**Enclosed laser welding robot cell**

**Who needs it and why**
- Sheet-metal shops that weld stainless tanks, housings and frames in small batches, and have no separate laser room.
- One operator clamps parts, shuts the doors, presses start and stands outside.

**Work**
- Welding with a 3 kW fibre laser, 1,070 nm, under argon.
- Fixed station: parts up to 1,000 × 700 mm and 250 kg.
- Second station that turns and tilts parts up to 150 kg.
- Tool flange to ISO 9409-1-50-4-M6, payload 10 kg.
- Both stations take the shops' clamps: 28 mm shanks on a 100 mm grid.
- Seam position repeats within 0.1 mm.

**Loading**
- Clear opening at least 2.7 m wide and 1.7 m high.
- Powered doors, open or shut within 20 s, closing force no more than 150 N.
- A locked door holds against 500 N; a person shut in can get out without power.
- Nothing stands or swings more than 250 mm into the aisle in front.

**Safety**
- Laser Class 1 outside, also when the robot's program is wrong.

**Site**
- Indoor workshop with fume and spatter.
- At most 6.4 m long, 2.7 m deep and 3.8 m high, including everything that stands out; the site's own lines are extra.
- At most 6 t, on an ordinary concrete floor.
- 400 V three-phase, about 21 kW; cooling water, 6 bar air and argon.
- The site's extractor draws 800 m³/h through a 200 mm duct.
- Built up on site. Electrical and cooling units can be exchanged without taking walls down.

**Business**
- 12 cells a year.
- A premium machine: uptime and safety come before price, but tooling must suit twelve a year.

The designer's answer:

**Where the doors go when they are open**

The opening and the aisle decide the layout. Hinged doors over 2.7 m would each swing about 1.35 m into an aisle that allows 250 mm. A lifting door might fit under 3.8 m, but it hangs about 200 kg above the person loading. A single sliding leaf needs about 2.8 m of parking beside a 2.7 m opening. With the console and posts that fills the 6.4 m, and leaves a bay about a metre longer than the equipment needs.

I choose two telescopic leaves, 1,620 and 1,760 mm wide, which park one behind the other in front of an equipment bay. The bay is 1,800 mm long and the cabin 5,700. The right leaf travels 3,100 mm and the left 1,550. Between the parked safety edge and the guard lock, 2,995 mm stays clear.

One gearmotor drives both leaves. Pulleys of 48 and 24 teeth on one shaft give the 2:1 travel without any coupling between the leaves. Its 55 N m on the 61 mm pitch radius gives 900 N. At 0.3 m/s, with the last 500 mm at 0.1 m/s, a stroke takes 2,600/300 + 500/100 = 14 s. The left leaf, at half the speed, pushes twice as hard: with 150 N at the right leaf it would push with 300. So the inverter's limit at the right leaf is 75 N, which gives 75 × 48/24 = 150 N at the left. Braking pulls of 1,400 and 700 N, 68 and 140 mm from the gearbox face, would bend an overhung 25 mm shaft with 193 N m, or 126 MPa. A pillow block beyond the pulleys brings this down to an estimated 44 MPa. There is no brake and the gearbox can be driven back, so someone inside can push the leaves open without power.

The lock's 500 N acts about 155 mm from the closing channel's foot, which is 77 N m. If 370 mm of the 5 mm plate shares it, the stress is 50 MPa.

**Keeping the light in**

The wall panels are 2 mm steel trays, set with gaps of 3 mm. Flat bars 40 × 3 mm, most of them welded to posts and rails, lie behind the gaps, and M6 screws from inside pull the trays against them. The outer wall panels of the welding room get a second flat skin, clamped by the same screws. Brushes, a sill and lapping strips close the doorway. Air passes through open-ended hats over the vents.

The windows, roof and partition are single skins. Making them withstand a direct beam would mean active walls and no simple windows. I keep the beam off windows and roof instead. A two-channel monitor reads the arm's safe axis positions. It enables the laser only while the focus is over a station, no higher than 1,300 mm, with the beam within 45° of plumb. From the table's front edge, 219 mm behind the nearer pane, a beam at 45° would have dropped to 1,081 mm at the pane's plane. The glass is visible from 1,157 mm up. The beam can still meet the partition, about 850 mm or more past its focus; behind it lies the locked bay. It can also meet the rear and end walls, 1.1 m or more past its focus. Neither these walls nor reflections are covered by the sum, and all need a test. At 45° the beam would also meet both door leaves, the right one 172 mm in front of the table: 172 × 1.41 = 243 mm past its focus, with the operator just outside. So toward the front the monitor takes the beam as a cone, and enables the laser only if the whole cone reaches the floor behind the right leaf. The spatter shield's hole, 30 mm wide and 145 mm before the focus, lets out no more than 6° to each side. At the table's front edge this leaves a lean toward the doors of 11.4 − 6 = 5° with the focus on the table top, and 7.5 − 6 = 1.5° at 1,300 mm. In the middle of the table it is 28° and 18°. Seams that need more lean need the part turned. In the monitor's 30 ms J6 alone can swing the beam 700 × 0.03 = 21° further, so after a fault it may still sweep a leaf and, with other joints moving, its window. So the axes need a safe speed limit while the laser is on, which isn't in the model yet, or the leaves a lining that withstands the sweep; this needs a test too.

**One arm between two stations**

A gantry over both stations needs about 2.3 m of rail in fume and spatter, and still two rotary axes at the head. An articulated arm has only rotary joints, which lip seals can close. It stands behind the table on a pedestal whose top is 700 mm above the floor.

The table's far corner is 1,454 mm from J1. With the beam plumb and the head pointing outward, the beam lies 163 mm beyond the wrist centre, so the wrist must reach 1,291 mm. The links are 150 mm out to the shoulder, 600 mm to the elbow, then 200 up and 660 along. That gives 150 + 600 + 690 = 1,440 mm.

The other end of the range is weaker. At J3's limit of −75° the wrist comes no nearer than 364 mm to the shoulder. A plumb, outward head then can't weld within about 680 mm of J1. Right in front of the arm that covers the rear 300 mm of the table. Seams there need another head angle, or the part turned round.

The joints compare as follows, with 10 kg centred on the beam:

- J1 turns about a plumb axis, so weight loads its bearing but not its motor. It has 380 N m rated and 900 peak to accelerate.
- J2 at full stretch carries 10 × 9.81 × 1.45 = 142 N m of payload. The castings' volumes give about 9, 16, 4 and 1 kg for lower arm, elbow, forearm and wrist. With motors, reducers, covers and leads, rounded up, the links weigh 13, 27, 8 and 4 kg, with their centres at 0.35, 0.67, 1.03 and 1.33 m. They add 9.81 × (4.6 + 18.1 + 8.2 + 5.3) = 355 N m. The total of 497 N m is under the rated 600. Long pauses there belong on the brake, and the first castings must be weighed.
- J3 carries 10 × 9.81 × 0.85 = 83 N m of payload. The same links, with the elbow's centre 70 mm off the axis, add 81. That makes 164 N m, against 245.
- J4 and J5 see 10 × 9.81 × 0.163 = 16 N m from the payload, and the wrist's own weight on top, against 39 and 22.
- J6's 11 N m allows the payload's centre 112 mm off its axis.

J1 to J3 use cycloidal reducers and the wrist strain wave sets, all with their own main bearings. Base, turret and elbow are cast iron. Lower arm, forearm and wrist are A356, because their weight counts at J2. All are sand cast, since twelve a year won't carry metal moulds. Each reducer sits in a machined pilot. A complete bought arm would save six patterns; I accept them so that arm and positioner share one controller and the drives of J2 and J3. That choice still has to be costed.

The positioner uses J2's motor and reducer for tilt and J3's for turn. Its plate's top face lies on the tilt axis: −95 + 45 + 25 + 25 = 0. So 600 N m holds 150 kg with its centre 400 mm above the plate. Turn's 245 N m allows it 166 mm off centre when the plate stands upright.

**Ground, frame and table**

The bed is a weldment of 100 × 100 × 5 mm tube, levelled on ten jack screws, then grouted and anchored. The arm's column is 250 mm square with 8 mm walls. J2's peak torque bends it with 1,100,000/605,000 = 1.8 MPa, so stiffness set its size. The table is 1,200 × 800 mm, ground and bored after welding, because welding would pull a finished grid out of place.

Posts, rails and beams are sawn tube; skins and brackets are laser cut and folded. Neither needs tooling of its own. The two wrist covers are printed in PA12 for the same reason. Posts bolt to the rails through slotted cleats, so the cabin comes apart for transport.

**Leads, fibre and access**

Motor leads run in floor ducts, and the arm's rise through the hollow J1. Those for J3 to J6 enter and leave the lower arm on the axes of J2 and J3, so they twist there and don't flex. Those for J5 and J6 pass through the hollow J4, and a flat-cable cassette takes J5's swing. The fibre hangs from a roof balancer with 200 mm bends, beside water, gas and air hoses.

Assembly starts with bed, pedestals, positioner, table and arm, while everything is open from above. Then come posts, doors, partition, roof frame and walls. Cabinet, rack and chiller are then wheeled in through a 900 mm service doorway, and go out the same way in reverse order. Screwed hatches open on the plugs behind rack, chiller and console.

**Against the brief**

- Length: met with the doors shut, 5.74 m with the service door's handle and the end screws. The 0.95 m service door makes it about 6.65 m while it swings, over the 6.4 m; it must be split into two leaves, or the buyer asked for the floor.
- Depth: met, 2.43 m from the open mouse flap to the main switch.
- Height: met, 3.38 m at the fume spigot.
- Aisle: met, 200 mm with the flap open.
- Mass: estimated at 4.65 t from frame, panels, doors and equipment, and perhaps nearer 5 t; the first cell is to be weighed against 6 t.
- Floor: met in pressure, as 5 t on the rear rail's 0.57 m² alone would be 0.09 MPa, against 20 for C20/25 concrete; the anchors' pull is to be worked out.
- Opening: met, 2,995 mm wide and 1,936 mm from deck to drive cover.
- Door time: 14 s by calculation, without the run-up; shutting is still to be timed with the force limit set below 75 N.
- Closing force: not shown. 75 N at the right leaf and 150 at the left leave nothing for the inverter's tolerance and the leaves' momentum, so the limit must be set lower; to be tested, also that it still shuts both leaves.
- Lock: rated 500 N and the channel holds. The left leaf has no lock of its own and is held through the belts, so both leaves and the service door are to be pulled.
- Escape without power: both magnetic locks release and the leaves can be pushed; the push is to be measured.
- Fixed station: size met, but the largest part leaves bores for clamps along two sides only. Under 250 kg the top bends about 0.05 mm. Access to rear seams is the weak spot, and the steep beam toward the doors restricts front ones, so that some need the part turned. Which seams of the largest part can be reached is still to be worked out.
- Positioner, 150 kg: the torques are met within either offset above, taken alone; the tilting moment on the reducers' main bearings is still to be checked.
- Payload, 10 kg: met by calculation, J2 with 497 N m against 600 and J3 with 164 against 245. Continuous holding at full stretch is still to be tested.
- Flange and clamping grid: met, four M6 on a 50 mm circle, and 28 mm bores 100 mm apart at both stations.
- Repeatability, 0.1 mm: not shown. One arc minute at J1 is 0.42 mm at the table's far corner, so the reducers' lost motion must be added up; then to be tested.
- Class 1: not shown. The monitor's limits keep a steady beam off doors, windows and roof, but all is to be tested, above all walls, brushes, reflections and the monitor's 30 ms response. A wall that burns through needs an absorbing lining.
- Supply: met, 21 kW draws about 30 A. The chiller's 8 + 3.5 kW warm 25 l/min of site water by 6.6 K, and the regulators take 10 bar against 6.
- Extraction: met in size; 800 m³/h runs at 7.4 m/s in the spigot.
- Exchange of units: met without touching the walls, but the chiller comes out first, then the rack, then the cabinet.
- Cost: not costed. The arm's patterns are the first thing to question.

design.py (build123d, millimetres) builds the pieces and their assembly, and ends with product, the parts list, where each made piece names the folder of its shop programs. Its other words: bodies: what moves as one, the first standing still; joins: how the copies of a body hold; joints: a tree, each at 0 in the pose drawn; stops: copies that meet at the end of a range; couples: gears, screws, belts and cables; cables: drawn only; order: each copy with the way it comes from, and how far; show: about six seconds of the product at work; carries: the load of its use; yearly: how many are made in a year; spec: the ratings, loads, sizes and flows of such a product; drives: what moves each axis; tools: tool points with their payload. Part 1 of 7:

FILE: design.py
"""Enclosed robotic laser welding cell: cabin, telescopic doors, console, six-axis arm, table and positioner."""

import math
from bisect import bisect
from collections import namedtuple
from functools import cache
from itertools import accumulate

from build123d import *


# ---------------------------------------------------------------- sizes: cabin
LENGTH, DEPTH, HEIGHT = 5700, 2100, 3300
TUBE, POST_WALL, RAIL_WALL = 100, 5, 5
BASE_H, ROOF_H, WIDE_POST = 100, 120, 180
EAVES = HEIGHT - ROOF_H
POST_L = EAVES - BASE_H
DOOR_X0, DOOR_X1, DOOR_H = 1800, 5045, 2100
CROSS_Z, CROSS_H = 1335, 80
SKIN, BEND_R, RELIEF = 2, 4, 1
PANEL_GAP = 3  # the shadow gap round each panel
FLANGE, LIP, REVEAL, HEADER_D = 50, 30, 98, 60  # panel flanges
STRIP_W, STRIP_T, STRIP_ROOM = 40, 3, 1  # flat bar that makes the rebate behind the panels
PANEL_HOLE, PANEL_PITCH, HEADER_SCREW_Z, REVEAL_SCREW_IN = 9, 800, (2500, 2800, 3100), 78  # M6 with 1.5 of float each way
CORNER_SCREW_IN = 120  # the end panels' outside screws, from top and bottom
SPACER_D, SPACER_L = 20, FLANGE - 3 * SKIN  # under those screws, between face and lip
HATCH_LAP, CONSOLE_HATCH_SIZE, CONSOLE_HATCH_Z, BAY_HATCH_SIZE, BAY_HATCH_Z = 25, (305, 1000), 1130, (550, 850), 625  # clear openings
JAMB_D, JAMB_W, PLUG_T = 50, (100, 150), 3
JAMB_X = (DOOR_X0 - SKIN - JAMB_W[0] / 2, DOOR_X1 + SKIN + JAMB_W[1] / 2)
PORTAL_X0, PORTAL_X1 = JAMB_X[0] - JAMB_W[0] / 2, JAMB_X[1] + JAMB_W[1] / 2
HEAD_RAIL, SOFFIT_W, SOFFIT_X0, HEAD_WALL, SEAL_W = 40, 60, 3360, 3, 16  # close the door head
BEAM_W, BEAM_H, BEAM_Z, BEAM_X0 = 200, 100, 2320, 110
BEAM_REAR = TUBE + BEAM_W
BEAM_L = PORTAL_X1 - BEAM_X0
REAR_POST_X = (1750, 3050, 4350)
ROOF_BEAM_X, ROOF_INSET = (900, *REAR_POST_X), 50
CLEAT, CLEAT_T, CLEAT_W, CLEAT_IN, CLEAT_HOLE, CLEAT_FLOAT = 75, 6, 36, 76, 46, 6  # slotted both ways along the rail
STIFFENER_L, VENT_D, SPIGOT_H = 1400, 200, 80
SERVICE_Y, SERVICE_H, SERVICE_GAP, SERVICE_LAP, HINGE_OUT = 1000, 2100, 4, 25, 12

# bed
BED_Y, DECK_T, PAD, PAD_T = BEAM_REAR, 4, 520, 20
BED_X = (450, 1100, 1400, 1750, 2150, 2550, 3050, 3450, 4100, 4750, 5150, 5520)
BED_L = DEPTH - 2 * TUBE - BED_Y
DECK_Z, DECK_LAP, DECK_ROOM = BASE_H + DECK_T, 30, 2
LEVEL_X, LEVEL_BLOCK, LEVEL_Z, LEVEL_HOLES, JACK_L = (550, 2250, 2950, 3550, 5250), (100, 70, 20), 10, 44, 40
DUCT_Y = 1920

# ---------------------------------------------------------------- sizes: doors
Leaf = namedtuple("Leaf", "x y width travel window_x window_w belt_y teeth idler_x")
LEFT_LEAF = Leaf(1730, 108, 1620, 1550, 2563, 1090, 168, 24, 3480)
RIGHT_LEAF = Leaf(3320, 174, 1760, 3100, 4203, 940, 240, 48, 3950)
WINDOW_Z, WINDOW_H = 1295, 275
LEAF_T, LEAF_Z0, LEAF_Z1 = 54, 10, 2140
STILE_W, STILE_WALL, STILE_Z0, MID_RAIL_Z = 30, 3, 60, 1000
PANE_T, PANE_LAP, PANE_ROOM, FRAME_W, FRAME_T, CLAMP_T, GASKET_T = 5, 15, 3, 44, 6, 3, 1.5
LIGHT_STRIP = 8  # square bar between the leaves
GUIDE, GUIDE_WALL, TIE_T, TIE_H = 30, 3, 5, 60  # ties and floor guides make a sill
TIES, STRAP_X = (("Long tie", 110, 1680), ("Long tie", 1780, 3350), ("Short tie", 3350, 5150)), (1682, 1778)  # from and to
DOOR_SET, SILL_SCREW_Z, SILL_SCREW_PITCH, SHIM = 4, 45, 650, (40, 50)  # tracks and sill can be set so far in or out
SEAL_BEND = 4  # the brushes are so much higher than their gaps
SHOE, SHOE_FLOOR, SHOE_GROOVE, SHOE_SLEEVE = (70, 45, 40), 16, GUIDE + 1, 10
SHOE_IN, TROLLEY_IN, CLAMP_IN = 120, 200, 380  # from the leaf's edge
TRACK, TRACK_X0, TROLLEY_L = 40, 270, 120
DRIVE_X, DRIVE_Z, DRIVE_SHAFT, DRIVE_PLATE_T = 180, 2240, 25, 8
PILLOW_Y, PILLOW_BASE, PILLOW_HOLES, PILLOW_D, PILLOW_W = 134, (140, 50, 16), 105, 70, 20  # UCPH 205, its centre 80 from its base
INSERT_D, INSERT_ENDS, INSERT_SCREW_Z = 34, (-14.3, 19.7), 14.3  # its inner ring
BELT_PITCH, BELT_W, BELT_T = 8, 20, 3  # HTD 8M
BELT_CLAMP, BELT_CLAMP_T, BELT_CLAMP_HOLES, BELT_CLAMP_PITCH = (66, 40), 8, (50, 28), 68  # a plate for each end of a belt
BELT_BRACKET_L, BELT_BRACKET_HOLES = 140, 100
BRACKET_T, GUARD_L, GUARD_FLOOR, GUARD_IN = 5, 300, 154, 34
EDGE_H, EDGE_W, EDGE_TRAVEL = 60, 35, 40  # safety edge
FIN_REAR, FIN_Z0, FIN_NOTCH = 290, 40, (15, 30)  # the notch passes the screws of the sill
SENSOR_W, SENSOR_D, SENSOR_H, SENSOR_HOLES, SENSOR_GAP, ACTUATOR_T = 44, 28, 44, 24, 6, 20
LOCK_Z, LOCK_SEAT, LOCK_HOLES, LOCK_PAD_T, LOCK_SET = 1000, 28, 100, 12, 3  # lock and strike have slots
CHANNEL_T, CHANNEL_FOOT, CHANNEL_HOLE, CHANNEL_SCREW_Z = 5, 48, 28, (200, 550, 900, 1100, 1450, 1800, 2200)
BEACON_Y, BEACON_HOLES = 1930, 68
STOP_BOX, STOP_BOX_H, STOP_BOX_HOLES, RADAR_Y = 68, 50, 54, 1610
PENDANT_W, PENDANT_H, PENDANT_T, HOLDER_T = 280, 190, 45, 8

# ---------------------------------------------------------------- sizes: console
CONSOLE_X = 5326
SCREEN_W, SCREEN_H, SCREEN_Z, SCREEN_DEEP, BEZEL, GLASS_ROOM = 345, 325, 1308, 36, 9, 1.5
SCREEN_DRAW = 2  # the screws pull the screen's clamp down across this gap until it seats, and its wings press with 160 N; it stands here unsprung
BUTTON_Z, BUTTON_PITCH, BUTTON_HOLE = 1040, 55, 22.3
POD_W, POD_TOP, POD_BOTTOM, POD_SLOPE, POD_LEAN, POD_BACK_T = 345, 937, 656, 22, 30, 5
POD_HOLES, POD_HOLES_Z = (160, 230), 790  # within the console's hatch
FLAP_W, FLAP_L, FLAP_CHEEK = 214, 171, 105
PIVOT_Y, PIVOT_Z, PIVOT_IN = -28, 706, 14
FLAP_SWING, STOP_R, STOP_ANGLE, SLEEVE_D, SLEEVE_L = 90 - POD_LEAN, 35, 100, 7, 3  # pivots and stops
KEEPER, KEEPER_T, KEEPER_W, CAM_L, CAM_T, CAM_DEEP = 20, 3, 30, 30, 3, 15  # the flap's catch
KEYBOARD_W, KEYBOARD_D, KEYBOARD_T = 315, 124, 7

# ---------------------------------------------------------------- sizes: arm, positioner and table
ARM_X, ARM_Y, PEDESTAL_Z = 3250, 1580, 700
SHOULDER_OUT, SHOULDER_UP, LOWER_ARM, ELBOW_UP, FOREARM, WRIST = 150, 450, 600, 200, 660, 100
FOOT, FOOT_T, FOOT_HOLES, BASE_TOP = 340, 22, 280, 170
STOCK, DRAFT, LEAD_IN, RECESS, PLAY = 3, 1.5, 0.5, 3, 0.04  # machining stock, degrees, chamfers, output pilots, spigots
SEAL_LEAD_IN, ROUTED_PLAY = 1, 0.12  # the chamfer that an O-ring passes; more room in recesses that are milled and not bored
DOWEL_FLOAT, DOWEL_SLOT_ROOM = 1, 0.02  # a dowel's room in a slot: along it either way, and across
J1_MODULE, J1_TEETH, J1_FACE, J1_MOTOR_Z = 2, (30, 58), 20, 62
J4_MODULE, J4_TEETH, J4_FACE = 1.5, (30, 50), 14
J1_CENTRES, J4_CENTRES = J1_MODULE * sum(J1_TEETH) / 2, J4_MODULE * sum(J4_TEETH) / 2
J2_FACES, J3_FACES, J4_FACES = (-45, 40), (-30, 45), (70, 140)  # motor side, reducer side
ARM_INNER, ARM_OUTER, ARM_WEB = -42, 44, 16  # lower arm, from its parting
ARM_WINDOWS, ARM_CABLE_HOLE, ARM_MIDDLE = (130, 96), 36, 4
ARM_TOOLING_X, FORE_TOOLING_X, FORK_TOOLING_X, FORK_TOOLING_Z, TOOLING_D = (135, 240, 360, 495), 180, 400, 26, 8
ARM_COVER_T, GEAR_COVER_T, FIBRE_EYE, EYE_D = 3, 8, 145, 46
J5_FACE, BELT_FACE, CHEEK_FACE, CHEEK_T, J5_MOTOR_FACE, FORK_ROOT = -62, -76, 46, 12, -70, 112
J5_TEETH, J5_PITCH, J5_CENTRES, J5_SLIDE = (24, 30), 3, 169.5, 1.5  # belt HTD 3M 420; the motor slides both ways to tension it
WRIST_FACE, TRUNNION_FACE, MOTOR_PLATE_T = 46, 36, 16
FLANGE_D, FLANGE_PCD, FLANGE_T = 63, 50, 12  # ISO 9409-1-50-4-M6
ADAPTER_T, ADAPTER_SEAT, HEAD_PILOT, HEAD_HOLES = 28, 12, 20, (48, 16)
HEAD_W, HEAD_L, HEAD_MOUNT, WORKING_DISTANCE, NOZZLE_LEAN = 70, 258, 125, 200, 30
STOP_CIRCLE, BUFFER_D, BUFFER_L, BUFFER_SEAT, LUG_TOP = 290, 28, 55, 13, 144  # the hard stop of J1
CLAMP_RING_D, CLAMP_RING_T, ACCESS_X, ACCESS_D, ACCESS_TOP = 68, 2.5, 60, 50, 54  # under the screws of J4, and the window to them
LIP_SEALS = {"J1": (40, 80, 7), "J4": (24, 40, 7), "J5": (8, 16, 4)}  # DIN 3760: shaft, seat and width; on the two cable tubes and the wrist's input shaft
WRIST_KEY_L = 14  # DIN 6885, 2 x 2
SOCKETS, SOCKET_PLATE, SOCKET_WINDOW, SOCKET_REAR = ((38, -15), (26, 21)), (80, 60), (70, 40), 20  # power and brakes, encoders: the diameter and place of each
PORT_D, PORT_PITCH, PORT_THREAD, MARK_D, MARK_DEEP, SPOT_OVER = 10, 1, 12, 4, 5, 2  # grease ports and mastering holes
CASSETTE_H = 14
SHIELD_T, NOZZLE_BRACKET_T, NOZZLE_STEM, REDUCER_END = 4, 6, 26, 46
POSITIONER_X, POSITIONER_Y, TILT_UP, TURN_OUT, TURN_DOWN = 4950, 900, 160, 360, 95
PLATE_D, PLATE_T, HUB_D, HUB_T, GRID, GRID_HOLE = 600, 25, 146, 25, 100, 28  # System 28 clamping grid
HUB_PCD, STOP_BOLT_D = 122, 40
TABLE_X, TABLE_Y, TABLE_Z, TABLE_L, TABLE_W, TABLE_T = 3000, 800, 850, 1200, 800, 24.5
LEG, LEG_WALL, LEG_X, LEG_Y, TABLE_FOOT_T, GUSSET_T = 80, 4, 450, 300, 10, 10
COLUMN, COLUMN_WALL, PEDESTAL_FOOT, PEDESTAL_HOLES, PEDESTAL_FOOT_T, PEDESTAL_TOP, PEDESTAL_TOP_T = 250, 8, 500, 400, 20, 360, 19.5
WORK_L, WORK_W, WORK_H, WORK_SHEET = 600, 280, 90, (760, 460)

# catalogue sizes of the servo motors and reducers
Servo = namedtuple("Servo", "frame plate pilot spigot pcd screw shaft reach key stator brake encoder tip")
SERVO_130 = Servo(130, 12, 110, 6, 145, 8, 22, 55, 6, 120, 45, 35, 6)
SERVO_80 = Servo(80, 8, 70, 3, 90, 6, 19, 35, 6, 105, 38, 27, 6)
SERVO_60 = Servo(60, 7, 50, 3, 70, 5, 14, 30, 5, 80, 32, 23, 5)
SERVO_40 = Servo(40, 5, 30, 2.5, 46, 4, 8, 25, 2, 55, 27, 18, 3)
Reducer = namedtuple("Reducer", "od flange pilot spigot top out case_pcd case_screw case_count out_pcd out_screw out_angles dowel core hollow")
SIX = tuple(range(30, 360, 60))
CYCLO_HOLLOW = Reducer(222, 22, 186, 18, 50, 172, 204, 8, 8, 150, 10, (-115, -90, -65, 65, 90, 115), (10, 0), 70, 44)
CYCLO_LARGE = Reducer(183, 22, 150, 20, 50, 134, 167, 8, 8, 104, 10, SIX, (10, 0), 36, 0)
CYCLO_SMALL = Reducer(133, 18, 108, 17, 45, 94, 121, 6, 8, 72, 8, SIX, (8, 0), 30, 0)
WAVE_HOLLOW = Reducer(110, 12, 86, 16, 30, 76, 100, 5, 6, 56, 6, SIX, (6, 0), 42, 26)
WAVE_SMALL = Reducer(79, 9, 58, 8, 26, 50, 70, 4, 6, 41, 4, tuple(22.5 + 45 * k for k in range(8)), (4, 180), 16, 0)
J1_SLEEVE, J4_SLEEVE = CYCLO_HOLLOW.top + 6, -46  # the input shaft's end that carries the gear

# equipment bay
RACK_X, RACK_Y, RACK_W, RACK_D, RACK_H, RACK_HOLES = 930, 1350, 560, 700, 1100, 465  # 19 inch
RACK_UNITS = {"Arm controller": (80, 310), "Fibre laser": (440, 177), "PC": (670, 177)}  # underside, height
CHILLER_X, CHILLER_Y, CHILLER_W, CHILLER_D, CHILLER_H = 1200, 715, 560, 660, 1000
CABINET_X, CABINET_Y, CABINET_W, CABINET_D, CABINET_H = 530, 1640, 760, 300, 1400
DIN_RAIL_Z, DIN_RAIL_L, MOUNT_Y, MOUNT_T = (1150, 850), 620, 270, 2.5
ISOLATOR_X, ISOLATOR_Z, ISOLATOR_W, ISOLATOR_H, ISOLATOR_D = 650, 1400, 125, 190, 100
DEVICES = {"Breakers": (0, -90, 216, 85, 70), "Power supply": (0, 80, 85, 125, 125), "Door inverter": (0, 220, 75, 145, 140),
           "Beam monitor": (0, -250, 45, 100, 115), "Safety PLC": (1, -215, 135, 100, 115), "Terminal strip": (1, 150, 240, 55, 45)}  # rail, place, width, height, depth
BOARD_W, BOARD_H, BOARD_T, BOARD_HOLE_IN, BOARD_Z, STANDOFF = 140, 80, 1.6, 5, 600, 10

# ---------------------------------------------------------------- screws
PITCH = {3: 0.5, 4: 0.7, 5: 0.8, 6: 1, 8: 1.25, 10: 1.5, 12: 1.75, 16: 2}
CLEARANCE = {3: 3.4, 4: 4.5, 5: 5.5, 6: 6.6, 8: 9, 10: 11, 12: 13.5, 16: 17.5}
COUNTERBORE = {3: 6.5, 4: 8, 5: 10, 6: 11, 8: 15, 10: 18, 12: 20, 16: 33}
CAP_HEAD = {3: 5.5, 4: 7, 5: 8.5, 6: 10, 8: 13, 10: 16, 12: 18, 16: 24}
BUTTON_HEAD = {3: 5.7, 4: 7.6, 5: 9.5, 6: 10.5, 8: 14}
HEX_KEY = {3: 2.5, 4: 3, 5: 4, 6: 5, 8: 6, 10: 8, 12: 10, 16: 14}
WASHER = {4: (9, 4.3, 0.8), 6: (18, 6.4, 1.6), 8: (16, 8.4, 1.6), 10: (20, 10.5, 2), 12: (24, 13, 2.5), 16: (30, 17, 3)}  # ISO 7089, and ISO 7093 for M6: outside, bore, thickness
RIVET_NUT = {3: (5, 3.5, 8), 5: (7, 4.5, 11), 6: (9, 5, 13), 8: (11, 6, 15), 10: (13, 7, 18), 12: (16, 8, 21)}  # hole, depth of the first thread, length as set
# The sizes that serve in many places are one item each on the parts list.
COMMON_SCREWS = {**{f"ISO4762 {size}": f"Cap screw {size}" for size in "M4x12 M4x16 M4x20 M5x14 M5x16 M5x20 M5x35 M6x20 M6x30 M8x20 M8x25 M8x30 M8x35 M10x35 M12x30".split()},
                 **{f"ISO7380 {size}": f"Button screw {size}" for size in "M4x8 M4x10 M5x8 M5x10 M5x12".split()}}

# ================================================================ layout
PX, NX, PY, NY, PZ, NZ = (1, 0, 0), (-1, 0, 0), (0, 1, 0), (0, -1, 0), (0, 0, 1), (0, 0, -1)
LOW, FROM_BASE = (Align.MIN,) * 3, (Align.CENTER, Align.CENTER, Align.MIN)
places, copies_of, body_of, standard_of, rivet_nuts_in = {}, {}, {}, {}, {}


def sin(degrees):
    return math.sin(math.radians(degrees))


def cos(degrees):
    return math.cos(math.radians(degrees))


def at(point, z=PZ, x=None):
    """A frame at a point, with its z along a direction."""
    return Location(Plane(origin=point, z_dir=z, x_dir=x or (PY if abs(z[0]) > 0.9 else PX)))


def place(piece, *frames, on="cabin"):
    """Sets copies of a piece on a body, and gives their names."""
    first = len(places.setdefault(piece, []))
    places[piece] += frames
    names = [f"{piece}-{first + k + 1}" for k in range(len(frames))]
    copies_of.setdefault(piece, []).extend(names)
    body_of.update(dict.fromkeys(names, on))
    return names


def screws(group, standard, frames, on="cabin"):
    """Sets a group of screws, each on the face that its head bears on."""
    piece = COMMON_SCREWS.get(standard, group)
    standard_of[group] = standard_of[piece] = standard
    names = place(piece, *frames, on=on)
    if piece != group:
        places.setdefault(group, []).extend(frames)
        copies_of.setdefault(group, []).extend(names)
    return names


def weld_nuts(copies, under, on="cabin"):
    """Sets weld nuts behind a sheet, so far under the heads of screws."""
    return place("Weld nut", *(frame_of(copy) * at((0, 0, -under), NZ) for copy in copies), on=on)


def rivet_nuts(host, copies, under):
    """Sets blind rivet nuts for screws, flush with a wall that lies so far under their heads and is too thin to tap."""
    for copy in copies:
        d = size_of(standard_of[copy.rpartition("-")[0]])[0]
        rivet_nuts_in.setdefault(host, []).extend(place(f"Rivet nut M{d}", frame_of(copy) * Pos(0, 0, -under), on=body_of[host]))
    return copies


def frame_of(copy):
    name, _, number = copy.rpartition("-")
    return places[name][int(number) - 1]


def size_of(standard):
    return tuple(int(v) for v in standard.split(" M")[1].split("x"))


def circle_of(frame, pcd, angles, z=0):
    return [frame * Pos(pcd / 2 * cos(a), pcd / 2 * sin(a), z) for a in angles]


def corners_of(frame, w, h, z=0):
    return [frame * Pos(i * w / 2, j * h / 2, z) for i in (-1, 1) for j in (-1, 1)]


def evenly(count, first=0):
    return [first + 360 * k / count for k in range(count)]


# ---------------------------------------------------------------- frame. In a wall's frame x runs along it and y inward.
FRONT, RIGHT = Pos(), Pos(LENGTH, 0) * Rot(Z=90)
REAR, LEFT = Pos(LENGTH, DEPTH) * Rot(Z=180), Pos(0, DEPTH) * Rot(Z=270)
PARTITION = Pos(DOOR_X0, 0) * Rot(Z=90)
HALF, SERVICE_S = TUBE / 2, DEPTH - SERVICE_Y


def rail_at(wall, along, z, inward=HALF):
    return wall * at((along, inward, z), PX, PY)


place("Left base rail", rail_at(FRONT, 0, BASE_H / 2))
place("Right base rail", rail_at(FRONT, DOOR_X1, BASE_H / 2))
place("Rear base rail", rail_at(REAR, 0, BASE_H / 2))
place("End base rail", rail_at(RIGHT, 0, BASE_H / 2), rail_at(LEFT, 0, BASE_H / 2))
place("Rail plug", at((DOOR_X0, HALF, BASE_H / 2), NX), at((DOOR_X1, HALF, BASE_H / 2), PX))
place("Bed beam", rail_at(FRONT, TUBE, BASE_H / 2, BED_Y + HALF))
TABLE_BED_X = (TABLE_X - LEG_X, TABLE_X + LEG_X)
place("Bed tube", *(at((x, BED_Y + TUBE, BASE_H / 2), PY, NX) for x in BED_X if x not in TABLE_BED_X))
place("Table bed tube", *(at((x, BED_Y + TUBE, BASE_H / 2), PY, NX) for x in TABLE_BED_X))
STATIONS = (Pos(ARM_X, ARM_Y) * Rot(Z=-90), Pos(POSITIONER_X, POSITIONER_Y) * Rot(Z=90))
place("Bed pad", *(s * Pos(0, 0, BASE_H) for s in STATIONS))
PARTITION_TUBE = f"Bed tube-{BED_X.index(REAR_POST_X[0]) + 1}"
DECKS = {"Bay deck": (TUBE - DECK_LAP, DOOR_X0 - TUBE + DECK_LAP), "Middle deck": (DOOR_X0 - DECK_LAP, BED_X[-4] - DECK_ROOM),
         "Right deck": (BED_X[-4] + DECK_ROOM, LENGTH - TUBE + DECK_LAP)}
DECK_Y0, DECK_Y1 = BED_Y + 20, DEPTH - TUBE + DECK_LAP
for name, (x0, x1) in DECKS.items():
    place(name, Pos(x0, DECK_Y0, BASE_H))
# The bare base is lifted by long swivel eyes in the blocks' M16 threads. It is levelled on the jack screws, grouted underneath and anchored; the cabin is then built on it.
# The grout and the ten M16 floor anchors belong to the site and are left out
LEVEL_BLOCKS = [Pos(x, y, LEVEL_Z) for x in LEVEL_X for y in (BED_Y + TUBE + LEVEL_BLOCK[1] / 2, DEPTH - TUBE - LEVEL_BLOCK[1] / 2)]
place("Levelling block", *LEVEL_BLOCKS)
screws("Jack screw", f"ISO4762 M16x{JACK_L}", [pad * Pos(-LEVEL_HOLES / 2, 0, JACK_L - LEVEL_Z) for pad in LEVEL_BLOCKS])
# A strap holds the free end of the left base rail to the bed. The sill is a weldment of its own: it is screwed to the bed over shims, which set it under the hung leaves.
place("Rail strap", at((sum(STRAP_X) / 2, BED_Y, 0), PZ, NY))
for name, x0, x1 in TIES:
    place(name, at(((x0 + x1) / 2, BED_Y - DOOR_SET, 0), PZ, NY))
    place("Sill shim", *(at(((x0 + x1) / 2 + k * SILL_SCREW_PITCH, BED_Y, SILL_SCREW_Z), NY) for k in (-1, 0, 1)))
rivet_nuts("Bed beam-1", screws("Sill screw", "ISO7380 M8x25", [shim * Pos(0, 0, DOOR_SET + TIE_T) for shim in places["Sill shim"]]), DOOR_SET + TIE_T)

place("Wide post", Pos(WIDE_POST / 2, HALF, BASE_H))
place("Corner post", *(wall * Pos(HALF, HALF, BASE_H) for wall in (RIGHT, REAR, LEFT)))
place("Wall post", *(REAR * Pos(LENGTH - x, HALF, BASE_H) for x in REAR_POST_X[1:]))
place("Bay post", REAR * Pos(LENGTH - REAR_POST_X[0], HALF, BASE_H))
place("Door post", LEFT * Pos(SERVICE_S - HALF, HALF, BASE_H))
place("Partition post", PARTITION * Pos(BED_Y + HALF, HALF, BASE_H))
place("Left jamb", Pos(JAMB_X[0], TUBE - JAMB_D / 2, BASE_H))
place("Right jamb", Pos(JAMB_X[1], TUBE - JAMB_D / 2, BASE_H))
place("Door beam", rail_at(FRONT, BEAM_X0, BEAM_Z + BEAM_H / 2, TUBE + BEAM_W / 2))
HEAD_RAIL_Z = DOOR_H + HEAD_RAIL / 2
place("Head rail", rail_at(FRONT, DOOR_X0 - SKIN, HEAD_RAIL_Z, TUBE - HEAD_RAIL / 2))
place("Soffit rail", rail_at(FRONT, SOFFIT_X0, HEAD_RAIL_Z, TUBE + SOFFIT_W / 2))
place("Soffit cap", Pos(SOFFIT_X0, TUBE, DOOR_H))
place("Cross rail", rail_at(RIGHT, TUBE, CROSS_Z))
place("Lintel", rail_at(LEFT, SERVICE_S, SERVICE_H + CROSS_H / 2))
place("Long roof rail", rail_at(FRONT, 0, EAVES + ROOF_H / 2), rail_at(REAR, 0, EAVES + ROOF_H / 2))
place("End roof rail", rail_at(RIGHT, 0, EAVES + ROOF_H / 2), rail_at(LEFT, 0, EAVES + ROOF_H / 2))
place("Roof beam", *(at((x, TUBE, EAVES + ROOF_H / 2), PY, NX) for x in ROOF_BEAM_X))

# The rails are drilled after welding, marked through the cleats of the standing posts; the slots take up what changes when the cabin is set up again.
cleats = {}  # post: its cleats, a pair at each face that has them
cleat_bolts = {"Foot bolt": [], "Head bolt": []}  # with its washer, the wall that each lies in, and the side of its post
for post, wall, along, side in (
    ("Wide post-1", FRONT, WIDE_POST, 1), ("Left jamb-1", FRONT, PORTAL_X0, -1), ("Right jamb-1", FRONT, PORTAL_X1, 1),
    ("Corner post-1", FRONT, LENGTH - TUBE, -1), ("Corner post-1", RIGHT, TUBE, 1), ("Corner post-2", RIGHT, DEPTH - TUBE, -1),
    ("Corner post-2", REAR, TUBE, 1), ("Corner post-3", REAR, LENGTH - TUBE, -1), ("Corner post-3", LEFT, TUBE, 1),
    ("Wall post-1", REAR, LENGTH - REAR_POST_X[1] + HALF, 1), ("Wall post-2", REAR, LENGTH - REAR_POST_X[2] + HALF, 1),
    ("Bay post-1", REAR, LENGTH - REAR_POST_X[0] + HALF, 1), ("Door post-1", LEFT, SERVICE_S - TUBE, -1), ("Partition post-1", PARTITION, BED_Y + TUBE, 1),
):
    rails = {FRONT: ("Left base rail-1" if along < DOOR_X0 else "Right base rail-1", "Long roof rail-1"), RIGHT: ("End base rail-1", "End roof rail-1"),
             REAR: ("Rear base rail-1", "Long roof rail-2"), LEFT: ("End base rail-2", "End roof rail-2"), PARTITION: (PARTITION_TUBE, "Roof beam-2")}[wall]
    for z, way, bolt, rail in zip((BASE_H, EAVES), (PZ, NZ), cleat_bolts, rails):
        frame = wall * at((along, CLEAT_IN, z), way, (side, 0, 0))
        cleats.setdefault(post, []).extend(place("Cleat", frame))
        seat = frame * Pos(CLEAT_HOLE, 0, CLEAT_T)
        copy, = rivet_nuts(rail, screws(bolt, "ISO4762 M12x30", [seat * Pos(0, 0, WASHER[12][2])]), CLEAT_T + WASHER[12][2])
        cleat_bolts[bolt].append((copy, *place("Cleat washer", seat), wall, side))

# ---------------------------------------------------------------- panels
# Each tray goes into its opening from outside, with a gap all round, and screws from inside draw its lips against strips that are welded to the posts.
# These and the strips on the rails make a rebate that covers the gaps against light. In the welding room a flat liner is clamped between lips and strips.
# The two end panels are screwed at their corners from outside, through spacers, into nuts on the strips.
# An opening: its wall, from, to, underside and top; what carries the strips at its two sides (none at the doors' reveal) and its two ends; the depth of its rebate.
Opening = namedtuple("Opening", "wall s0 s1 z0 z1 sides ends deep", defaults=(FLANGE,))
CROSS_Z0, CROSS_Z1 = CROSS_Z - CROSS_H / 2, CROSS_Z + CROSS_H / 2
REAR_POSTS, END_POSTS = ("Bay post-1", "Wall post-1", "Wall post-2", "Corner post-2"), ("Corner post-1", "Corner post-2")
REAR_RAILS = ("Rear base rail-1", "Long roof rail-2")
PANELS = {
    "Left panel": [Opening(FRONT, WIDE_POST, DOOR_X0, BASE_H, EAVES, ("Wide post-1", None), ("Left base rail-1", "Long roof rail-1"))],
    "Header panel": [Opening(FRONT, DOOR_X0, DOOR_X1, DOOR_H, EAVES, ("Left panel-1", "Console panel-1"), (None, "Long roof rail-1"), HEADER_D)],
    "Console panel": [Opening(FRONT, DOOR_X1, LENGTH - TUBE, BASE_H, EAVES, (None, "Corner post-1"), ("Right base rail-1", "Long roof rail-1"))],
    "Lower end panel": [Opening(RIGHT, TUBE, DEPTH - TUBE, BASE_H, CROSS_Z0, END_POSTS, ("End base rail-1", "Cross rail-1"))],
    "Upper end panel": [Opening(RIGHT, TUBE, DEPTH - TUBE, CROSS_Z1, EAVES, END_POSTS, ("Cross rail-1", "End roof rail-1"))],
    "Rear panel": [Opening(REAR, LENGTH - x1 + HALF, LENGTH - x0 - HALF, BASE_H, EAVES, posts, REAR_RAILS)
                   for x0, x1, posts in zip(REAR_POST_X, (*REAR_POST_X[1:], LENGTH - HALF), zip(REAR_POSTS[1:], REAR_POSTS))],
    "Bay panel": [Opening(REAR, LENGTH - REAR_POST_X[0] + HALF, LENGTH - TUBE, BASE_H, EAVES, ("Bay post-1", "Corner post-3"), REAR_RAILS)],
    "Side panel": [Opening(LEFT, TUBE, SERVICE_S - TUBE, BASE_H, EAVES, ("Corner post-3", "Door post-1"), ("End base rail-2", "End roof rail-2"))],
    "Transom panel": [Opening(LEFT, SERVICE_S, DEPTH - TUBE, SERVICE_H + CROSS_H, EAVES, ("Door post-1", "Wide post-1"), ("Lintel-1", "End roof rail-2"))],
    "Partition panel": [Opening(PARTITION, BED_Y + TUBE, DEPTH - TUBE, BASE_H, EAVES, ("Partition post-1", "Bay post-1"), (None, "Roof beam-2"))],
}
LINERS = {"Header panel": "Header liner", "Console panel": "Console liner", "Lower end panel": "Lower end liner", "Upper end panel": "Upper end liner", "Rear panel": "Rear liner"}
POST_STRIPS = {"Header panel": "Header strip", "Lower end panel": "Lower post strip", "Upper end panel": "Upper post strip", "Transom panel": "Transom strip"}
RAIL_STRIPS = {"Left panel": "Left rail strip", "Header panel": "Header rail strip", "Console panel": "Console rail strip", "Lower end panel": "End rail strip",
               "Upper end panel": "End rail strip", "Rear panel": "Rear rail strip", "Bay panel": "Bay rail strip", "Partition panel": "Bay rail strip",
               "Side panel": "Side rail strip", "Transom panel": "Side rail strip"}
FLANGED_SCREW, CORNER_SCREW, LINER_LAP = "ISO7380-2 M6x20", "ISO7380-2 M6x60", 100


def sheet_of(name, opening):
    """From, to, underside and top of a tray. A reveal lies against its jamb, and the partition stands on the deck."""
    left, right = (PANEL_GAP * bool(side) for side in opening.sides)
    return opening.s0 + left, opening.s1 - right, DECK_Z if name == "Partition panel" else opening.z0 + PANEL_GAP, opening.z1 - PANEL_GAP


def screw_heights(opening):
    """Of the screws from inside."""
    count = (opening.z1 - opening.z0) // PANEL_PITCH + 1
    heights = [(opening.z0 + opening.z1) / 2 + PANEL_PITCH * (k - (count - 1) / 2) for k in range(int(count))]
    return HEADER_SCREW_Z if opening.deep == HEADER_D else heights[1:-1] if opening.wall is RIGHT else heights


strip_lengths, strips_on, stiffeners, rebate_screws, reveal_screws, corner_screws, spacers, strip_nuts = {}, {}, {}, {}, {}, {}, {}, {}


def weld_strip(piece, host, wall, frame, length):
    strip_lengths[piece] = length
    strips_on.setdefault(host, []).append((*place(piece, wall * frame), wall))


for name, openings in PANELS.items():
    for opening in openings:
        wall, s0, s1, z0, z1, sides, ends, deep = opening
        left, right, bottom, _ = sheet_of(name, opening)
        panel_copy, = place(name, wall * Pos(left, 0, bottom))
        if name in LINERS:
            place(LINERS[name], wall * Pos(left if sides[0] else PORTAL_X1 - LINER_LAP, deep - SKIN, bottom))
        start, end = (s0 if sides[0] else PORTAL_X1) + 2 * STRIP_ROOM, (s1 if sides[1] else PORTAL_X0) - 2 * STRIP_ROOM
        for host, z in zip(ends, (z0 + STRIP_W / 2, z1 - STRIP_W / 2)):
            if host:
                weld_strip(RAIL_STRIPS[name], host, wall, at((start, deep + 1.5 * STRIP_T + STRIP_ROOM, z), PX, PZ), end - start)
        foot, top = (z0 + HEAD_RAIL + STRIP_ROOM, z1 - STRIP_ROOM) if name == "Header panel" else (z0, z1)
        for host, s, way in zip(sides, (s0, s1), (1, -1)):
            if host:
                middle = s + way * STRIP_W / 2
                weld_strip(POST_STRIPS.get(name, "Post strip"), host, wall, Pos(middle, deep + STRIP_T / 2, foot), top - foot)
                own = screws("Panel screw", FLANGED_SCREW, [wall * at((middle, deep + STRIP_T, z), PY) for z in screw_heights(opening)])
                rebate_screws.setdefault(name, []).append((rivet_nuts(panel_copy, own, STRIP_T + SKIN * (name in LINERS)), way))
                if wall is RIGHT:
                    corners = [wall * at((middle, 0, z), NY) for z in (z0 + CORNER_SCREW_IN, z1 - CORNER_SCREW_IN)]
                    corner_screws.setdefault(name, []).extend(screws("Corner screw", CORNER_SCREW, corners))
                    spacers.setdefault(name, []).append((place("Panel spacer", *(corner * at((0, 0, -SKIN), NZ) for corner in corners)), way))
                    strip_nuts[strips_on[host][-1][0]] = place("Strip nut", *(corner * at((0, 0, -deep - STRIP_T), NZ) for corner in corners))
            else:
                reveal_screws[name] = screws("Panel screw", FLANGED_SCREW, [at((s, REVEAL_SCREW_IN, z), (-way, 0, 0)) for z in screw_heights(opening)])
        if s1 - s0 > STIFFENER_L + TUBE:
            across, high = (2 if s1 - s0 > 2 * STIFFENER_L else 1), (2 if z1 - z0 > 2 * STIFFENER_L else 1)
            middle = (s0 + s1) / 2 - (HALF if name == "Left panel" else 0)
            stiffeners[name] = place("Stiffener", *(wall * at((middle + (i - (across - 1) / 2) * (STIFFENER_L + TUBE), SKIN, z0 + (z1 - z0) * (j + 1) / (high + 1)), PY)
                                                    for i in range(across) for j in range(high)))
liner_screws = screws("Panel screw", FLANGED_SCREW, [at((JAMB_X[1], FLANGE - SKIN, z), NY) for z in (250, 1640, 3000)])  # the console's liner laps the jamb
POCKET = at((DOOR_X0, TUBE + 1, BEAM_Z + BEAM_H + 1), PX)  # shuts the room off from the bay above the door beam
place("Pocket sheet", POCKET)
screws("Pocket screw", "ISO7380 M5x8", [at((DOOR_X0 + SKIN, y, z), PX) for y, z in ((BED_Y + HALF, 2480), (BED_Y + HALF, 2950), (TUBE + HALF, EAVES + 30))])

# Hatches: one in the console's liner, behind screen, buttons and pod, and one in the partition behind each of chiller and rack, at their plugs and unions
CONSOLE_HATCH = at(((PORTAL_X1 + LENGTH - TUBE - STRIP_W) / 2, FLANGE, CONSOLE_HATCH_Z), PY)
BAY_HATCHES = [at((DOOR_X0, y, BAY_HATCH_Z), PX) for y in (CHILLER_Y, RACK_Y)]
hatch_screws = {}
for name, host, size, frames in (("Console hatch", "Console liner-1", CONSOLE_HATCH_SIZE, [CONSOLE_HATCH]), ("Bay hatch", "Partition panel-1", BAY_HATCH_SIZE, BAY_HATCHES)):
    w, h = (clear_size + HATCH_LAP for clear_size in size)
    for frame in frames:
        heads = [*corners_of(frame, w, h, SKIN), *corners_of(frame, w, h / 3, SKIN), *(frame * Pos(0, j * h / 2, SKIN) for j in (-1, 1))]
        hatch_screws[place(name, frame)[0]] = rivet_nuts(host, screws("Hatch screw", "ISO7380 M5x12", heads), SKIN)

# The site's extractor, 800 m3/h on the spigot, draws air in by the two roof vents, past the equipment, through the vents in the partition's two hatches and across the work.
low_mazes = place("Light maze", *(hatch * Pos(0, 0, SKIN) * Rot(Z=90) for hatch in BAY_HATCHES))
ROOF_EDGES = (ROOF_INSET, *ROOF_BEAM_X, LENGTH - ROOF_INSET)
ROOF_SHEETS = ("Vent roof sheet", "Vent roof sheet", "Roof sheet", "Fume roof sheet", "Roof sheet")
roof_screws, roof_mazes = [], []
for name, x0, x1 in zip(ROOF_SHEETS, ROOF_EDGES, ROOF_EDGES[1:]):
    middle = Pos((x0 + x1) / 2, DEPTH / 2, HEIGHT)
    place(name, middle)
    roof_screws += [middle * Pos(i * ((x1 - x0) / 2 - 22), j * 750, SKIN) for i in (-1, 1) for j in (-1, 0, 1)]
    if name != "Roof sheet":
        roof_mazes += place("Light maze", middle * at((0, 0, 0), NZ, PY))
    if name == "Fume roof sheet":
        place("Fume spigot", middle * Pos(0, 0, SKIN))
screws("Roof screw", "ISO7380 M5x8", roof_screws)
place("Light", *(at((x, DEPTH / 2 - 100, EAVES), NZ, PY) for x in (ROOF_BEAM_X[0], *ROOF_BEAM_X[2:])))
screws("Light screw", "ISO7380 M5x10", [light * Pos(x, 0, 3) for light in places["Light"] for x in (-585, 585)])
BALANCER = at((ROOF_BEAM_X[2], 1780, EAVES), NZ, PY)
place("Fibre balancer", BALANCER)
screws("Balancer screw", "ISO7380 M5x12", [BALANCER * Pos(x, 0, 5) for x in (-75, 75)])
# One radar watches the bay and two the welding room: the doors don't lock, and nothing starts, while somebody is inside.
place("Presence sensor", *(at((x, RADAR_Y, EAVES), NZ) for x in (ROOF_BEAM_X[0], *ROOF_BEAM_X[2:])))
screws("Sensor screw", "ISO4762 M5x35", [radar * Pos(x, 0, LOCK_SEAT) for radar in places["Presence sensor"] for x in (-22, 22)])
# In the bay and in the welding room a beacon flashes and sounds before the doors lock, and stays lit while the laser is enabled.
place("Warning beacon", *(at((x, BEACON_Y, EAVES), NZ) for x in (ROOF_BEAM_X[0], ROOF_BEAM_X[-1])))
screws("Beacon screw", "ISO4762 M5x35", [beacon * Pos(side * BEACON_HOLES / 2, 0, LOCK_SEAT) for beacon in places["Warning beacon"] for side in (-1, 1)])

# service door in the left end
SERVICE_W, SERVICE_LEAF_H = SERVICE_Y - TUBE - 2 * SERVICE_GAP, SERVICE_H - BASE_H - 2 * SERVICE_GAP
SERVICE = LEFT * Pos(SERVICE_S + SERVICE_GAP + SERVICE_W / 2, 0, (BASE_H + SERVICE_H) / 2)
place("Service door", SERVICE * at((0, 0, 0), NY), on="service door")
place("Service door tray", SERVICE * Pos(SERVICE_W / 2, FLANGE, -SERVICE_LEAF_H / 2) * Rot(Z=180), on="service door")
HINGES = [LEFT * Pos(SERVICE_S - SERVICE_LAP - 11, -HINGE_OUT, z) for z in (450, 1750)]
place("Hinge pin half", *HINGES)
place("Hinge socket half", *HINGES, on="service door")

# handles: on the service door, and inside the right leaf for someone who is shut in
nuts_on, handle_screws = {}, {}
for sheet, body, frame in (("Service door", "service door", SERVICE * at((SERVICE_W / 2 - 70, -SKIN, 0), NY, PZ)),
                           ("Right leaf liner", "right door", at((DOOR_X1 - 145, RIGHT_LEAF.y + LEAF_T, 1200), PY, PZ))):
    place("Door handle", frame, on=body)
    handle_screws[body] = screws("Handle screw", "ISO7380 M5x12", [frame * Pos(x, 0, 4) for x in (-82, 82)], on=body)
    nuts_on[sheet] = weld_nuts(handle_screws[body], 4 + SKIN, body)

# ---------------------------------------------------------------- sliding doors
LEAVES = {"Left": LEFT_LEAF, "Right": RIGHT_LEAF}
DRIVE = at((DRIVE_X, BEAM_REAR + DRIVE_PLATE_T, DRIVE_Z), NY, PX)


def pulley_radius(teeth, pitch=BELT_PITCH):
    """Over the tips of the teeth, which lie under the belt's pitch line."""
    return teeth * pitch / (2 * math.pi) - 0.086 * pitch


def track_end(leaf):
    return leaf.x + leaf.width - TROLLEY_IN + TROLLEY_L / 2 + 50


leaf_parts = {}
for side, leaf in LEAVES.items():
    door, origin, mid_y = f"{side.lower()} door", Pos(leaf.x, leaf.y), leaf.y + LEAF_T / 2
    window = at((leaf.window_x, leaf.y + SKIN, WINDOW_Z), PY)
    own = leaf_parts[side] = {}
    place(f"{side} leaf skin", origin * Pos(0, 0, LEAF_Z0), on=door)
    place(f"{side} leaf liner", origin * Pos(SKIN, LEAF_T - SKIN, LEAF_Z0), on=door)
    own["stiles"] = place("Stile", *(origin * Pos(x, LEAF_T / 2, STILE_Z0) for x in (SKIN + STILE_W / 2, leaf.width - SKIN - STILE_W / 2)), on=door)
    for rail, z in (("bottom", STILE_Z0 + STILE_W / 2), ("middle", MID_RAIL_Z), ("top", LEAF_Z1 - STILE_W / 2)):
        place(f"{side} {rail} rail", rail_at(origin, SKIN + STILE_W, z, LEAF_T / 2), on=door)
    place(f"{side} window frame", window, on=door)
    place(f"{side} window", window, on=door)
    place(f"{side} window gasket", window * Pos(0, 0, FRAME_T - GASKET_T), on=door)
    place(f"{side} window clamp", window * Pos(0, 0, FRAME_T), on=door)
    own["window screws"] = screws("Window screw", "ISO7380 M5x8", [window * Pos(i * leaf.window_w / 3, j * (WINDOW_H / 2 + 30), FRAME_T + CLAMP_T) for i in (-1.4, -0.5, 0.5, 1.4) for j in (-1, 1)], on=door)
    shoes = [at((leaf.x + x, mid_y, STILE_Z0), NZ) for x in (SHOE_IN, leaf.width - SHOE_IN)]
    own["shoes"] = place("Guide shoe", *shoes, on=door)
    spots, clamped = [shoe * Pos(x, 0) for shoe in shoes for x in (-20, 20)], SHOE_FLOOR + WASHER[6][2]
    own["shoe sleeves"] = place("Shoe sleeve", *spots, on=door)  # they keep the screws' load off the acetal
    own["shoe washers"] = place("Shoe washer", *(spot * Pos(0, 0, SHOE_FLOOR) for spot in spots), on=door)
    own["shoe screws"] = rivet_nuts(f"{side} bottom rail-1", screws("Shoe screw", "ISO7380 M6x30", [spot * Pos(0, 0, clamped) for spot in spots], on=door), clamped)
    # The two strips lap each other when the doors are shut: no light and no finger gets between the leaves.
    strip_at = (leaf.width - LIGHT_STRIP / 2, LEAF_T + LIGHT_STRIP / 2) if side == "Left" else (BEND_R + SKIN + LIGHT_STRIP / 2, -LIGHT_STRIP / 2)
    own["strip"] = place("Light strip", origin * Pos(*strip_at, LEAF_Z0), on=door)
    place(f"{side} floor guide", rail_at(FRONT, TUBE + 10, TIE_T + GUIDE / 2, mid_y))
    trolleys = [Pos(leaf.x + x, mid_y, LEAF_Z1) for x in (TROLLEY_IN, leaf.width - TROLLEY_IN)]
    place(f"{side} track", Pos(TRACK_X0, mid_y, BEAM_Z))
    own["trolleys"] = place("Trolley", *trolleys, on=door)
    own["buffers"] = place("Track buffer", at((leaf.x + TROLLEY_IN - TROLLEY_L / 2 - leaf.travel, mid_y, BEAM_Z - TRACK / 2), NX),
                           at((leaf.x + leaf.width - TROLLEY_IN + TROLLEY_L / 2, mid_y, BEAM_Z - TRACK / 2), PX))
    own["trolley screws"] = rivet_nuts(f"{side} top rail-1", screws("Trolley screw", "ISO4762 M6x20", [s for t in trolleys for s in corners_of(t, 80, 22, 6)], on=door), 6)
    own["track screws"] = rivet_nuts("Door beam-1", screws("Track screw", "ISO7380 M8x20", [at((x, mid_y, BEAM_Z - 3), NZ) for x in range(450, int(track_end(leaf)) - 150, 850)]), 3)
    pulley = at((DRIVE_X, leaf.belt_y, DRIVE_Z), NY, PX)
    idler = at((leaf.idler_x, leaf.belt_y, DRIVE_Z), NY if side == "Left" else PY, PX)
    place(f"{side} pulley", pulley, on="door shaft")
    screws("Pulley set screw", "ISO4026 M6x8", [pulley * at((-DRIVE_SHAFT / 2 - 8, 0, -20), NX)], on="door shaft")
    place(f"{side} belt", pulley)
    place(f"{side} idler", idler, on=f"{side.lower()} idler")
    own["stud"] = place("Idler stud", idler)
    bracket = at((leaf.idler_x, leaf.belt_y + (-15 if side == "Left" else 15), BEAM_Z), NZ, NY if side == "Left" else PY)
    own["idler bracket"] = place("Idler bracket", bracket)
    own["idler nut"] = place("Idler nut", idler * Pos(0, 0, 20))
    own["idler screws"] = rivet_nuts("Door beam-1", screws("Idler screw", "ISO4762 M8x20", [bracket * Pos(26, y, BRACKET_T) for y in (-30, 30)]), BRACKET_T)
    own["guard"] = place("Idler guard", bracket)
    own["guard screws"] = screws("Guard screw", "ISO7380 M5x8", [bracket * at((BRACKET_T + SKIN, y, 118), PX) for y in (-30, 30)])
    under_belt = DRIVE_Z - pulley_radius(leaf.teeth) - BELT_T
    place(f"{side} belt bracket", Pos(leaf.x + CLAMP_IN, mid_y, LEAF_Z1), on=door)
    spots = [Pos(leaf.x + CLAMP_IN + end * BELT_BRACKET_HOLES / 2, mid_y - 13, LEAF_Z1 + BRACKET_T) for end in (-1, 1)]
    own["bracket screws"] = rivet_nuts(f"{side} top rail-1", screws("Belt bracket screw", "ISO4762 M6x20", spots, on=door), BRACKET_T)
    clamps = [Pos(leaf.x + CLAMP_IN + end * BELT_CLAMP_PITCH / 2, leaf.belt_y, under_belt + BELT_T) for end in (-1, 1)]
    own["clamps"] = place("Belt clamp", *clamps, on=door)
    own["clamp screws"] = screws("Belt clamp screw", "ISO4762 M5x16", [spot for clamp in clamps for spot in corners_of(clamp, *BELT_CLAMP_HOLES, BELT_CLAMP_T)], on=door)
place("Drive plate", at((DRIVE_X, BEAM_REAR, DRIVE_Z), PY, NX))
rivet_nuts("Door beam-1", screws("Drive plate screw", "ISO4762 M8x25", corners_of(at((DRIVE_X + 20, BEAM_REAR + DRIVE_PLATE_T, BEAM_Z + BEAM_H / 2), PY), 110, 50)), DRIVE_PLATE_T)
place("Gearmotor", DRIVE)
place("Gearmotor shaft", DRIVE, on="door shaft")
screws("Gearmotor screw", "ISO4762 M8x20", circle_of(DRIVE, 100, evenly(4, 45), DRIVE_PLATE_T))

# A self-aligning pillow block carries the shaft beyond the pulleys. Braking with 1,400 and 700 N in the belts puts 1,110 N on it, 990 N on the gearbox and 67 N m, 44 MPa, in the shaft.
# The belts are cut from the roll and threaded round the pulleys; each end lies under a clamp plate of its own.
PILLOW = at((DRIVE_X, PILLOW_Y, DRIVE_Z), NY, PX)
place("Pillow block", PILLOW)
place("Pillow insert", PILLOW, on="door shaft")
screws("Insert set screw", "ISO4026 M6x6", [PILLOW * at((-DRIVE_SHAFT / 2 - 6, 0, INSERT_SCREW_Z), NX)], on="door shaft")
place("Pillow washer", *(at((DRIVE_X + side * PILLOW_HOLES / 2, PILLOW_Y, BEAM_Z - PILLOW_BASE[2]), NZ) for side in (-1, 1)))
rivet_nuts("Door beam-1", screws("Pillow screw", "ISO4762 M10x35", [washer * Pos(0, 0, WASHER[10][2]) for washer in places["Pillow washer"]]), PILLOW_BASE[2] + WASHER[10][2])
COVER_X0, COVER_L = DOOR_X0 + 2, 1670
place("Drive cover", *(Pos(COVER_X0 + k * COVER_L, BEAM_REAR, BEAM_Z) for k in (0, 1)))
screws("Drive cover screw", "ISO7380 M5x8", [cover * at((x, SKIN, BEAM_H / 2), PY) for cover in places["Drive cover"] for x in (120, COVER_L / 2, COVER_L - 120)])
# The closing channel carries the guard lock: its 500 N bend the plate with 77 N m, about 50 MPa, and pull with 2.2 kN on each of the two nearest screws.
CHANNEL_X, CHANNEL_Y = RIGHT_LEAF.x + RIGHT_LEAF.width + EDGE_H + 4, RIGHT_LEAF.y + LEAF_T + LOCK_PAD_T - CHANNEL_T  # its inner faces
place("Closing channel", Pos(CHANNEL_X, TUBE, TIE_T + 1))
rivet_nuts("Right jamb-1", screws("Channel screw", "ISO4762 M8x20", [at((CHANNEL_X + CHANNEL_HOLE, TUBE + CHANNEL_T, z), PY) for z in CHANNEL_SCREW_Z]), CHANNEL_T)
EDGE = at((RIGHT_LEAF.x + RIGHT_LEAF.width, RIGHT_LEAF.y + LEAF_T / 2, STILE_Z0), PZ)
place("Safety edge", EDGE, on="right door")
# Brush seals close the gaps in front of the leaves. Behind the left leaf a fin laps a strip on the partition's post, and so shuts the pocket that the leaves run into.
HEAD_SEAL_X = DOOR_X0 - 24
place("Jamb seal", Pos(HEAD_SEAL_X - SEAL_W / 2, TUBE, BASE_H))
place("Head seal", at((HEAD_SEAL_X, TUBE, HEAD_RAIL_Z), PX, PZ) * Rot(Z=180))
place("Soffit seal", at((SOFFIT_X0, TUBE + SOFFIT_W, HEAD_RAIL_Z), PX, PZ) * Rot(Z=180))
place("Pocket fin", at((LEFT_LEAF.x - SKIN, LEFT_LEAF.y + 4, FIN_Z0), PX), on="left door")
rivet_nuts("Stile-1", screws("Fin screw", "ISO7380 M5x16", [at((LEFT_LEAF.x - SKIN, LEFT_LEAF.y + LEAF_T / 2, z), NX) for z in (200, 800, 1400, 2000)], on="left door"), 2 * SKIN)
weld_strip("Pocket strip", "Partition post-1", PARTITION, Pos(BED_Y - STRIP_W / 2, DOOR_X0 - LEFT_LEAF.x - 12, BASE_H), LEAF_Z1 - BASE_H)
# A lock's face is its x = 0, and it is screwed down along its z. Tapped pads under the sliding door's strike and the service door's lock bring each pair into line.
LOCK_X = DOOR_X1 - 10
LOCKS = [at((LOCK_X, CHANNEL_Y + CHANNEL_T, LOCK_Z), PY, PX), at((FLANGE + 35, TUBE + LOCK_PAD_T, LOCK_Z), PY, PX)]
place("Guard lock", *LOCKS)
lock_screws = [screws("Lock screw", "ISO4762 M5x35", [lock * Pos(28, y, LOCK_SEAT) for y in (-LOCK_HOLES / 2, LOCK_HOLES / 2)]) for lock in LOCKS]
place("Lock strike", LOCKS[0], on="right door")
place("Lock strike", LOCKS[1], on="service door")
screws("Strike screw", "ISO4762 M5x35", [LOCKS[0] * Pos(-18, y, LOCK_SEAT) for y in (-LOCK_HOLES / 2, LOCK_HOLES / 2)], on="right door")
post_pad, = place("Lock pad", LOCKS[1] * Pos(28, 0, -LOCK_PAD_T))
nuts_on["Right leaf liner"] += place("Lock pad", LOCKS[0] * Pos(-18, 0, -LOCK_PAD_T), on="right door")
nuts_on["Service door tray"] = weld_nuts(screws("Service strike screw", "ISO4762 M5x35", [LOCKS[1] * at((LOCK_SEAT - 35, y, 24), PX) for y in (-28, 28)], on="service door"),
                                         LOCK_SEAT + SKIN, "service door")
# Inside, beside each locked door, an emergency stop that also cuts that lock's current by a contact of its own
STOP_BOXES = [at((LENGTH - TUBE, 450, CROSS_Z), NX), at((TUBE, SERVICE_Y + HALF, CROSS_Z), PX)]
place("Escape box", *STOP_BOXES)
place("Escape button", *(box * Pos(0, 0, STOP_BOX_H - 2) for box in STOP_BOXES))
screws("Escape box screw", "ISO4762 M5x35", [box * Pos(x, 0, LOCK_SEAT) for box in STOP_BOXES for x in (-STOP_BOX_HOLES / 2, STOP_BOX_HOLES / 2)])
DOOR_SWITCH = at((track_end(LEFT_LEAF) + 30, LEFT_LEAF.y + LEAF_T / 2, BEAM_Z), NZ)
RECEIVER = at((4500, DOOR_SWITCH.position.Y, BEAM_Z), NZ)
place("Door switch", DOOR_SWITCH)
place("Edge receiver", RECEIVER)
SENSOR_SCREWS = (-SENSOR_HOLES / 2, SENSOR_HOLES / 2)
screws("Switch screw", "ISO4762 M5x35", [sensor * Pos(x, 0, LOCK_SEAT) for sensor in (DOOR_SWITCH, RECEIVER) for x in SENSOR_SCREWS])
SWITCH_BRACKET, ACTUATOR_TOP = Pos(DOOR_SWITCH.position.X, DOOR_SWITCH.position.Y, LEAF_Z1), BEAM_Z - SENSOR_H - SENSOR_GAP - LEAF_Z1
ACTUATOR = SWITCH_BRACKET * at((0, ACTUATOR_T / 2, ACTUATOR_TOP - SENSOR_D / 2), NY)
place("Switch bracket", SWITCH_BRACKET, on="left door")
place("Switch actuator", ACTUATOR, on="left door")
rivet_nuts("Left top rail-1", screws("Switch bracket screw", "ISO4762 M6x20", [SWITCH_BRACKET * Pos(x, -13, BRACKET_T) for x in SENSOR_SCREWS], on="left door"), BRACKET_T)
screws("Actuator screw", "ISO4762 M5x20", [ACTUATOR * Pos(x, 0, ACTUATOR_T - 5) for x in SENSOR_SCREWS], on="left door")
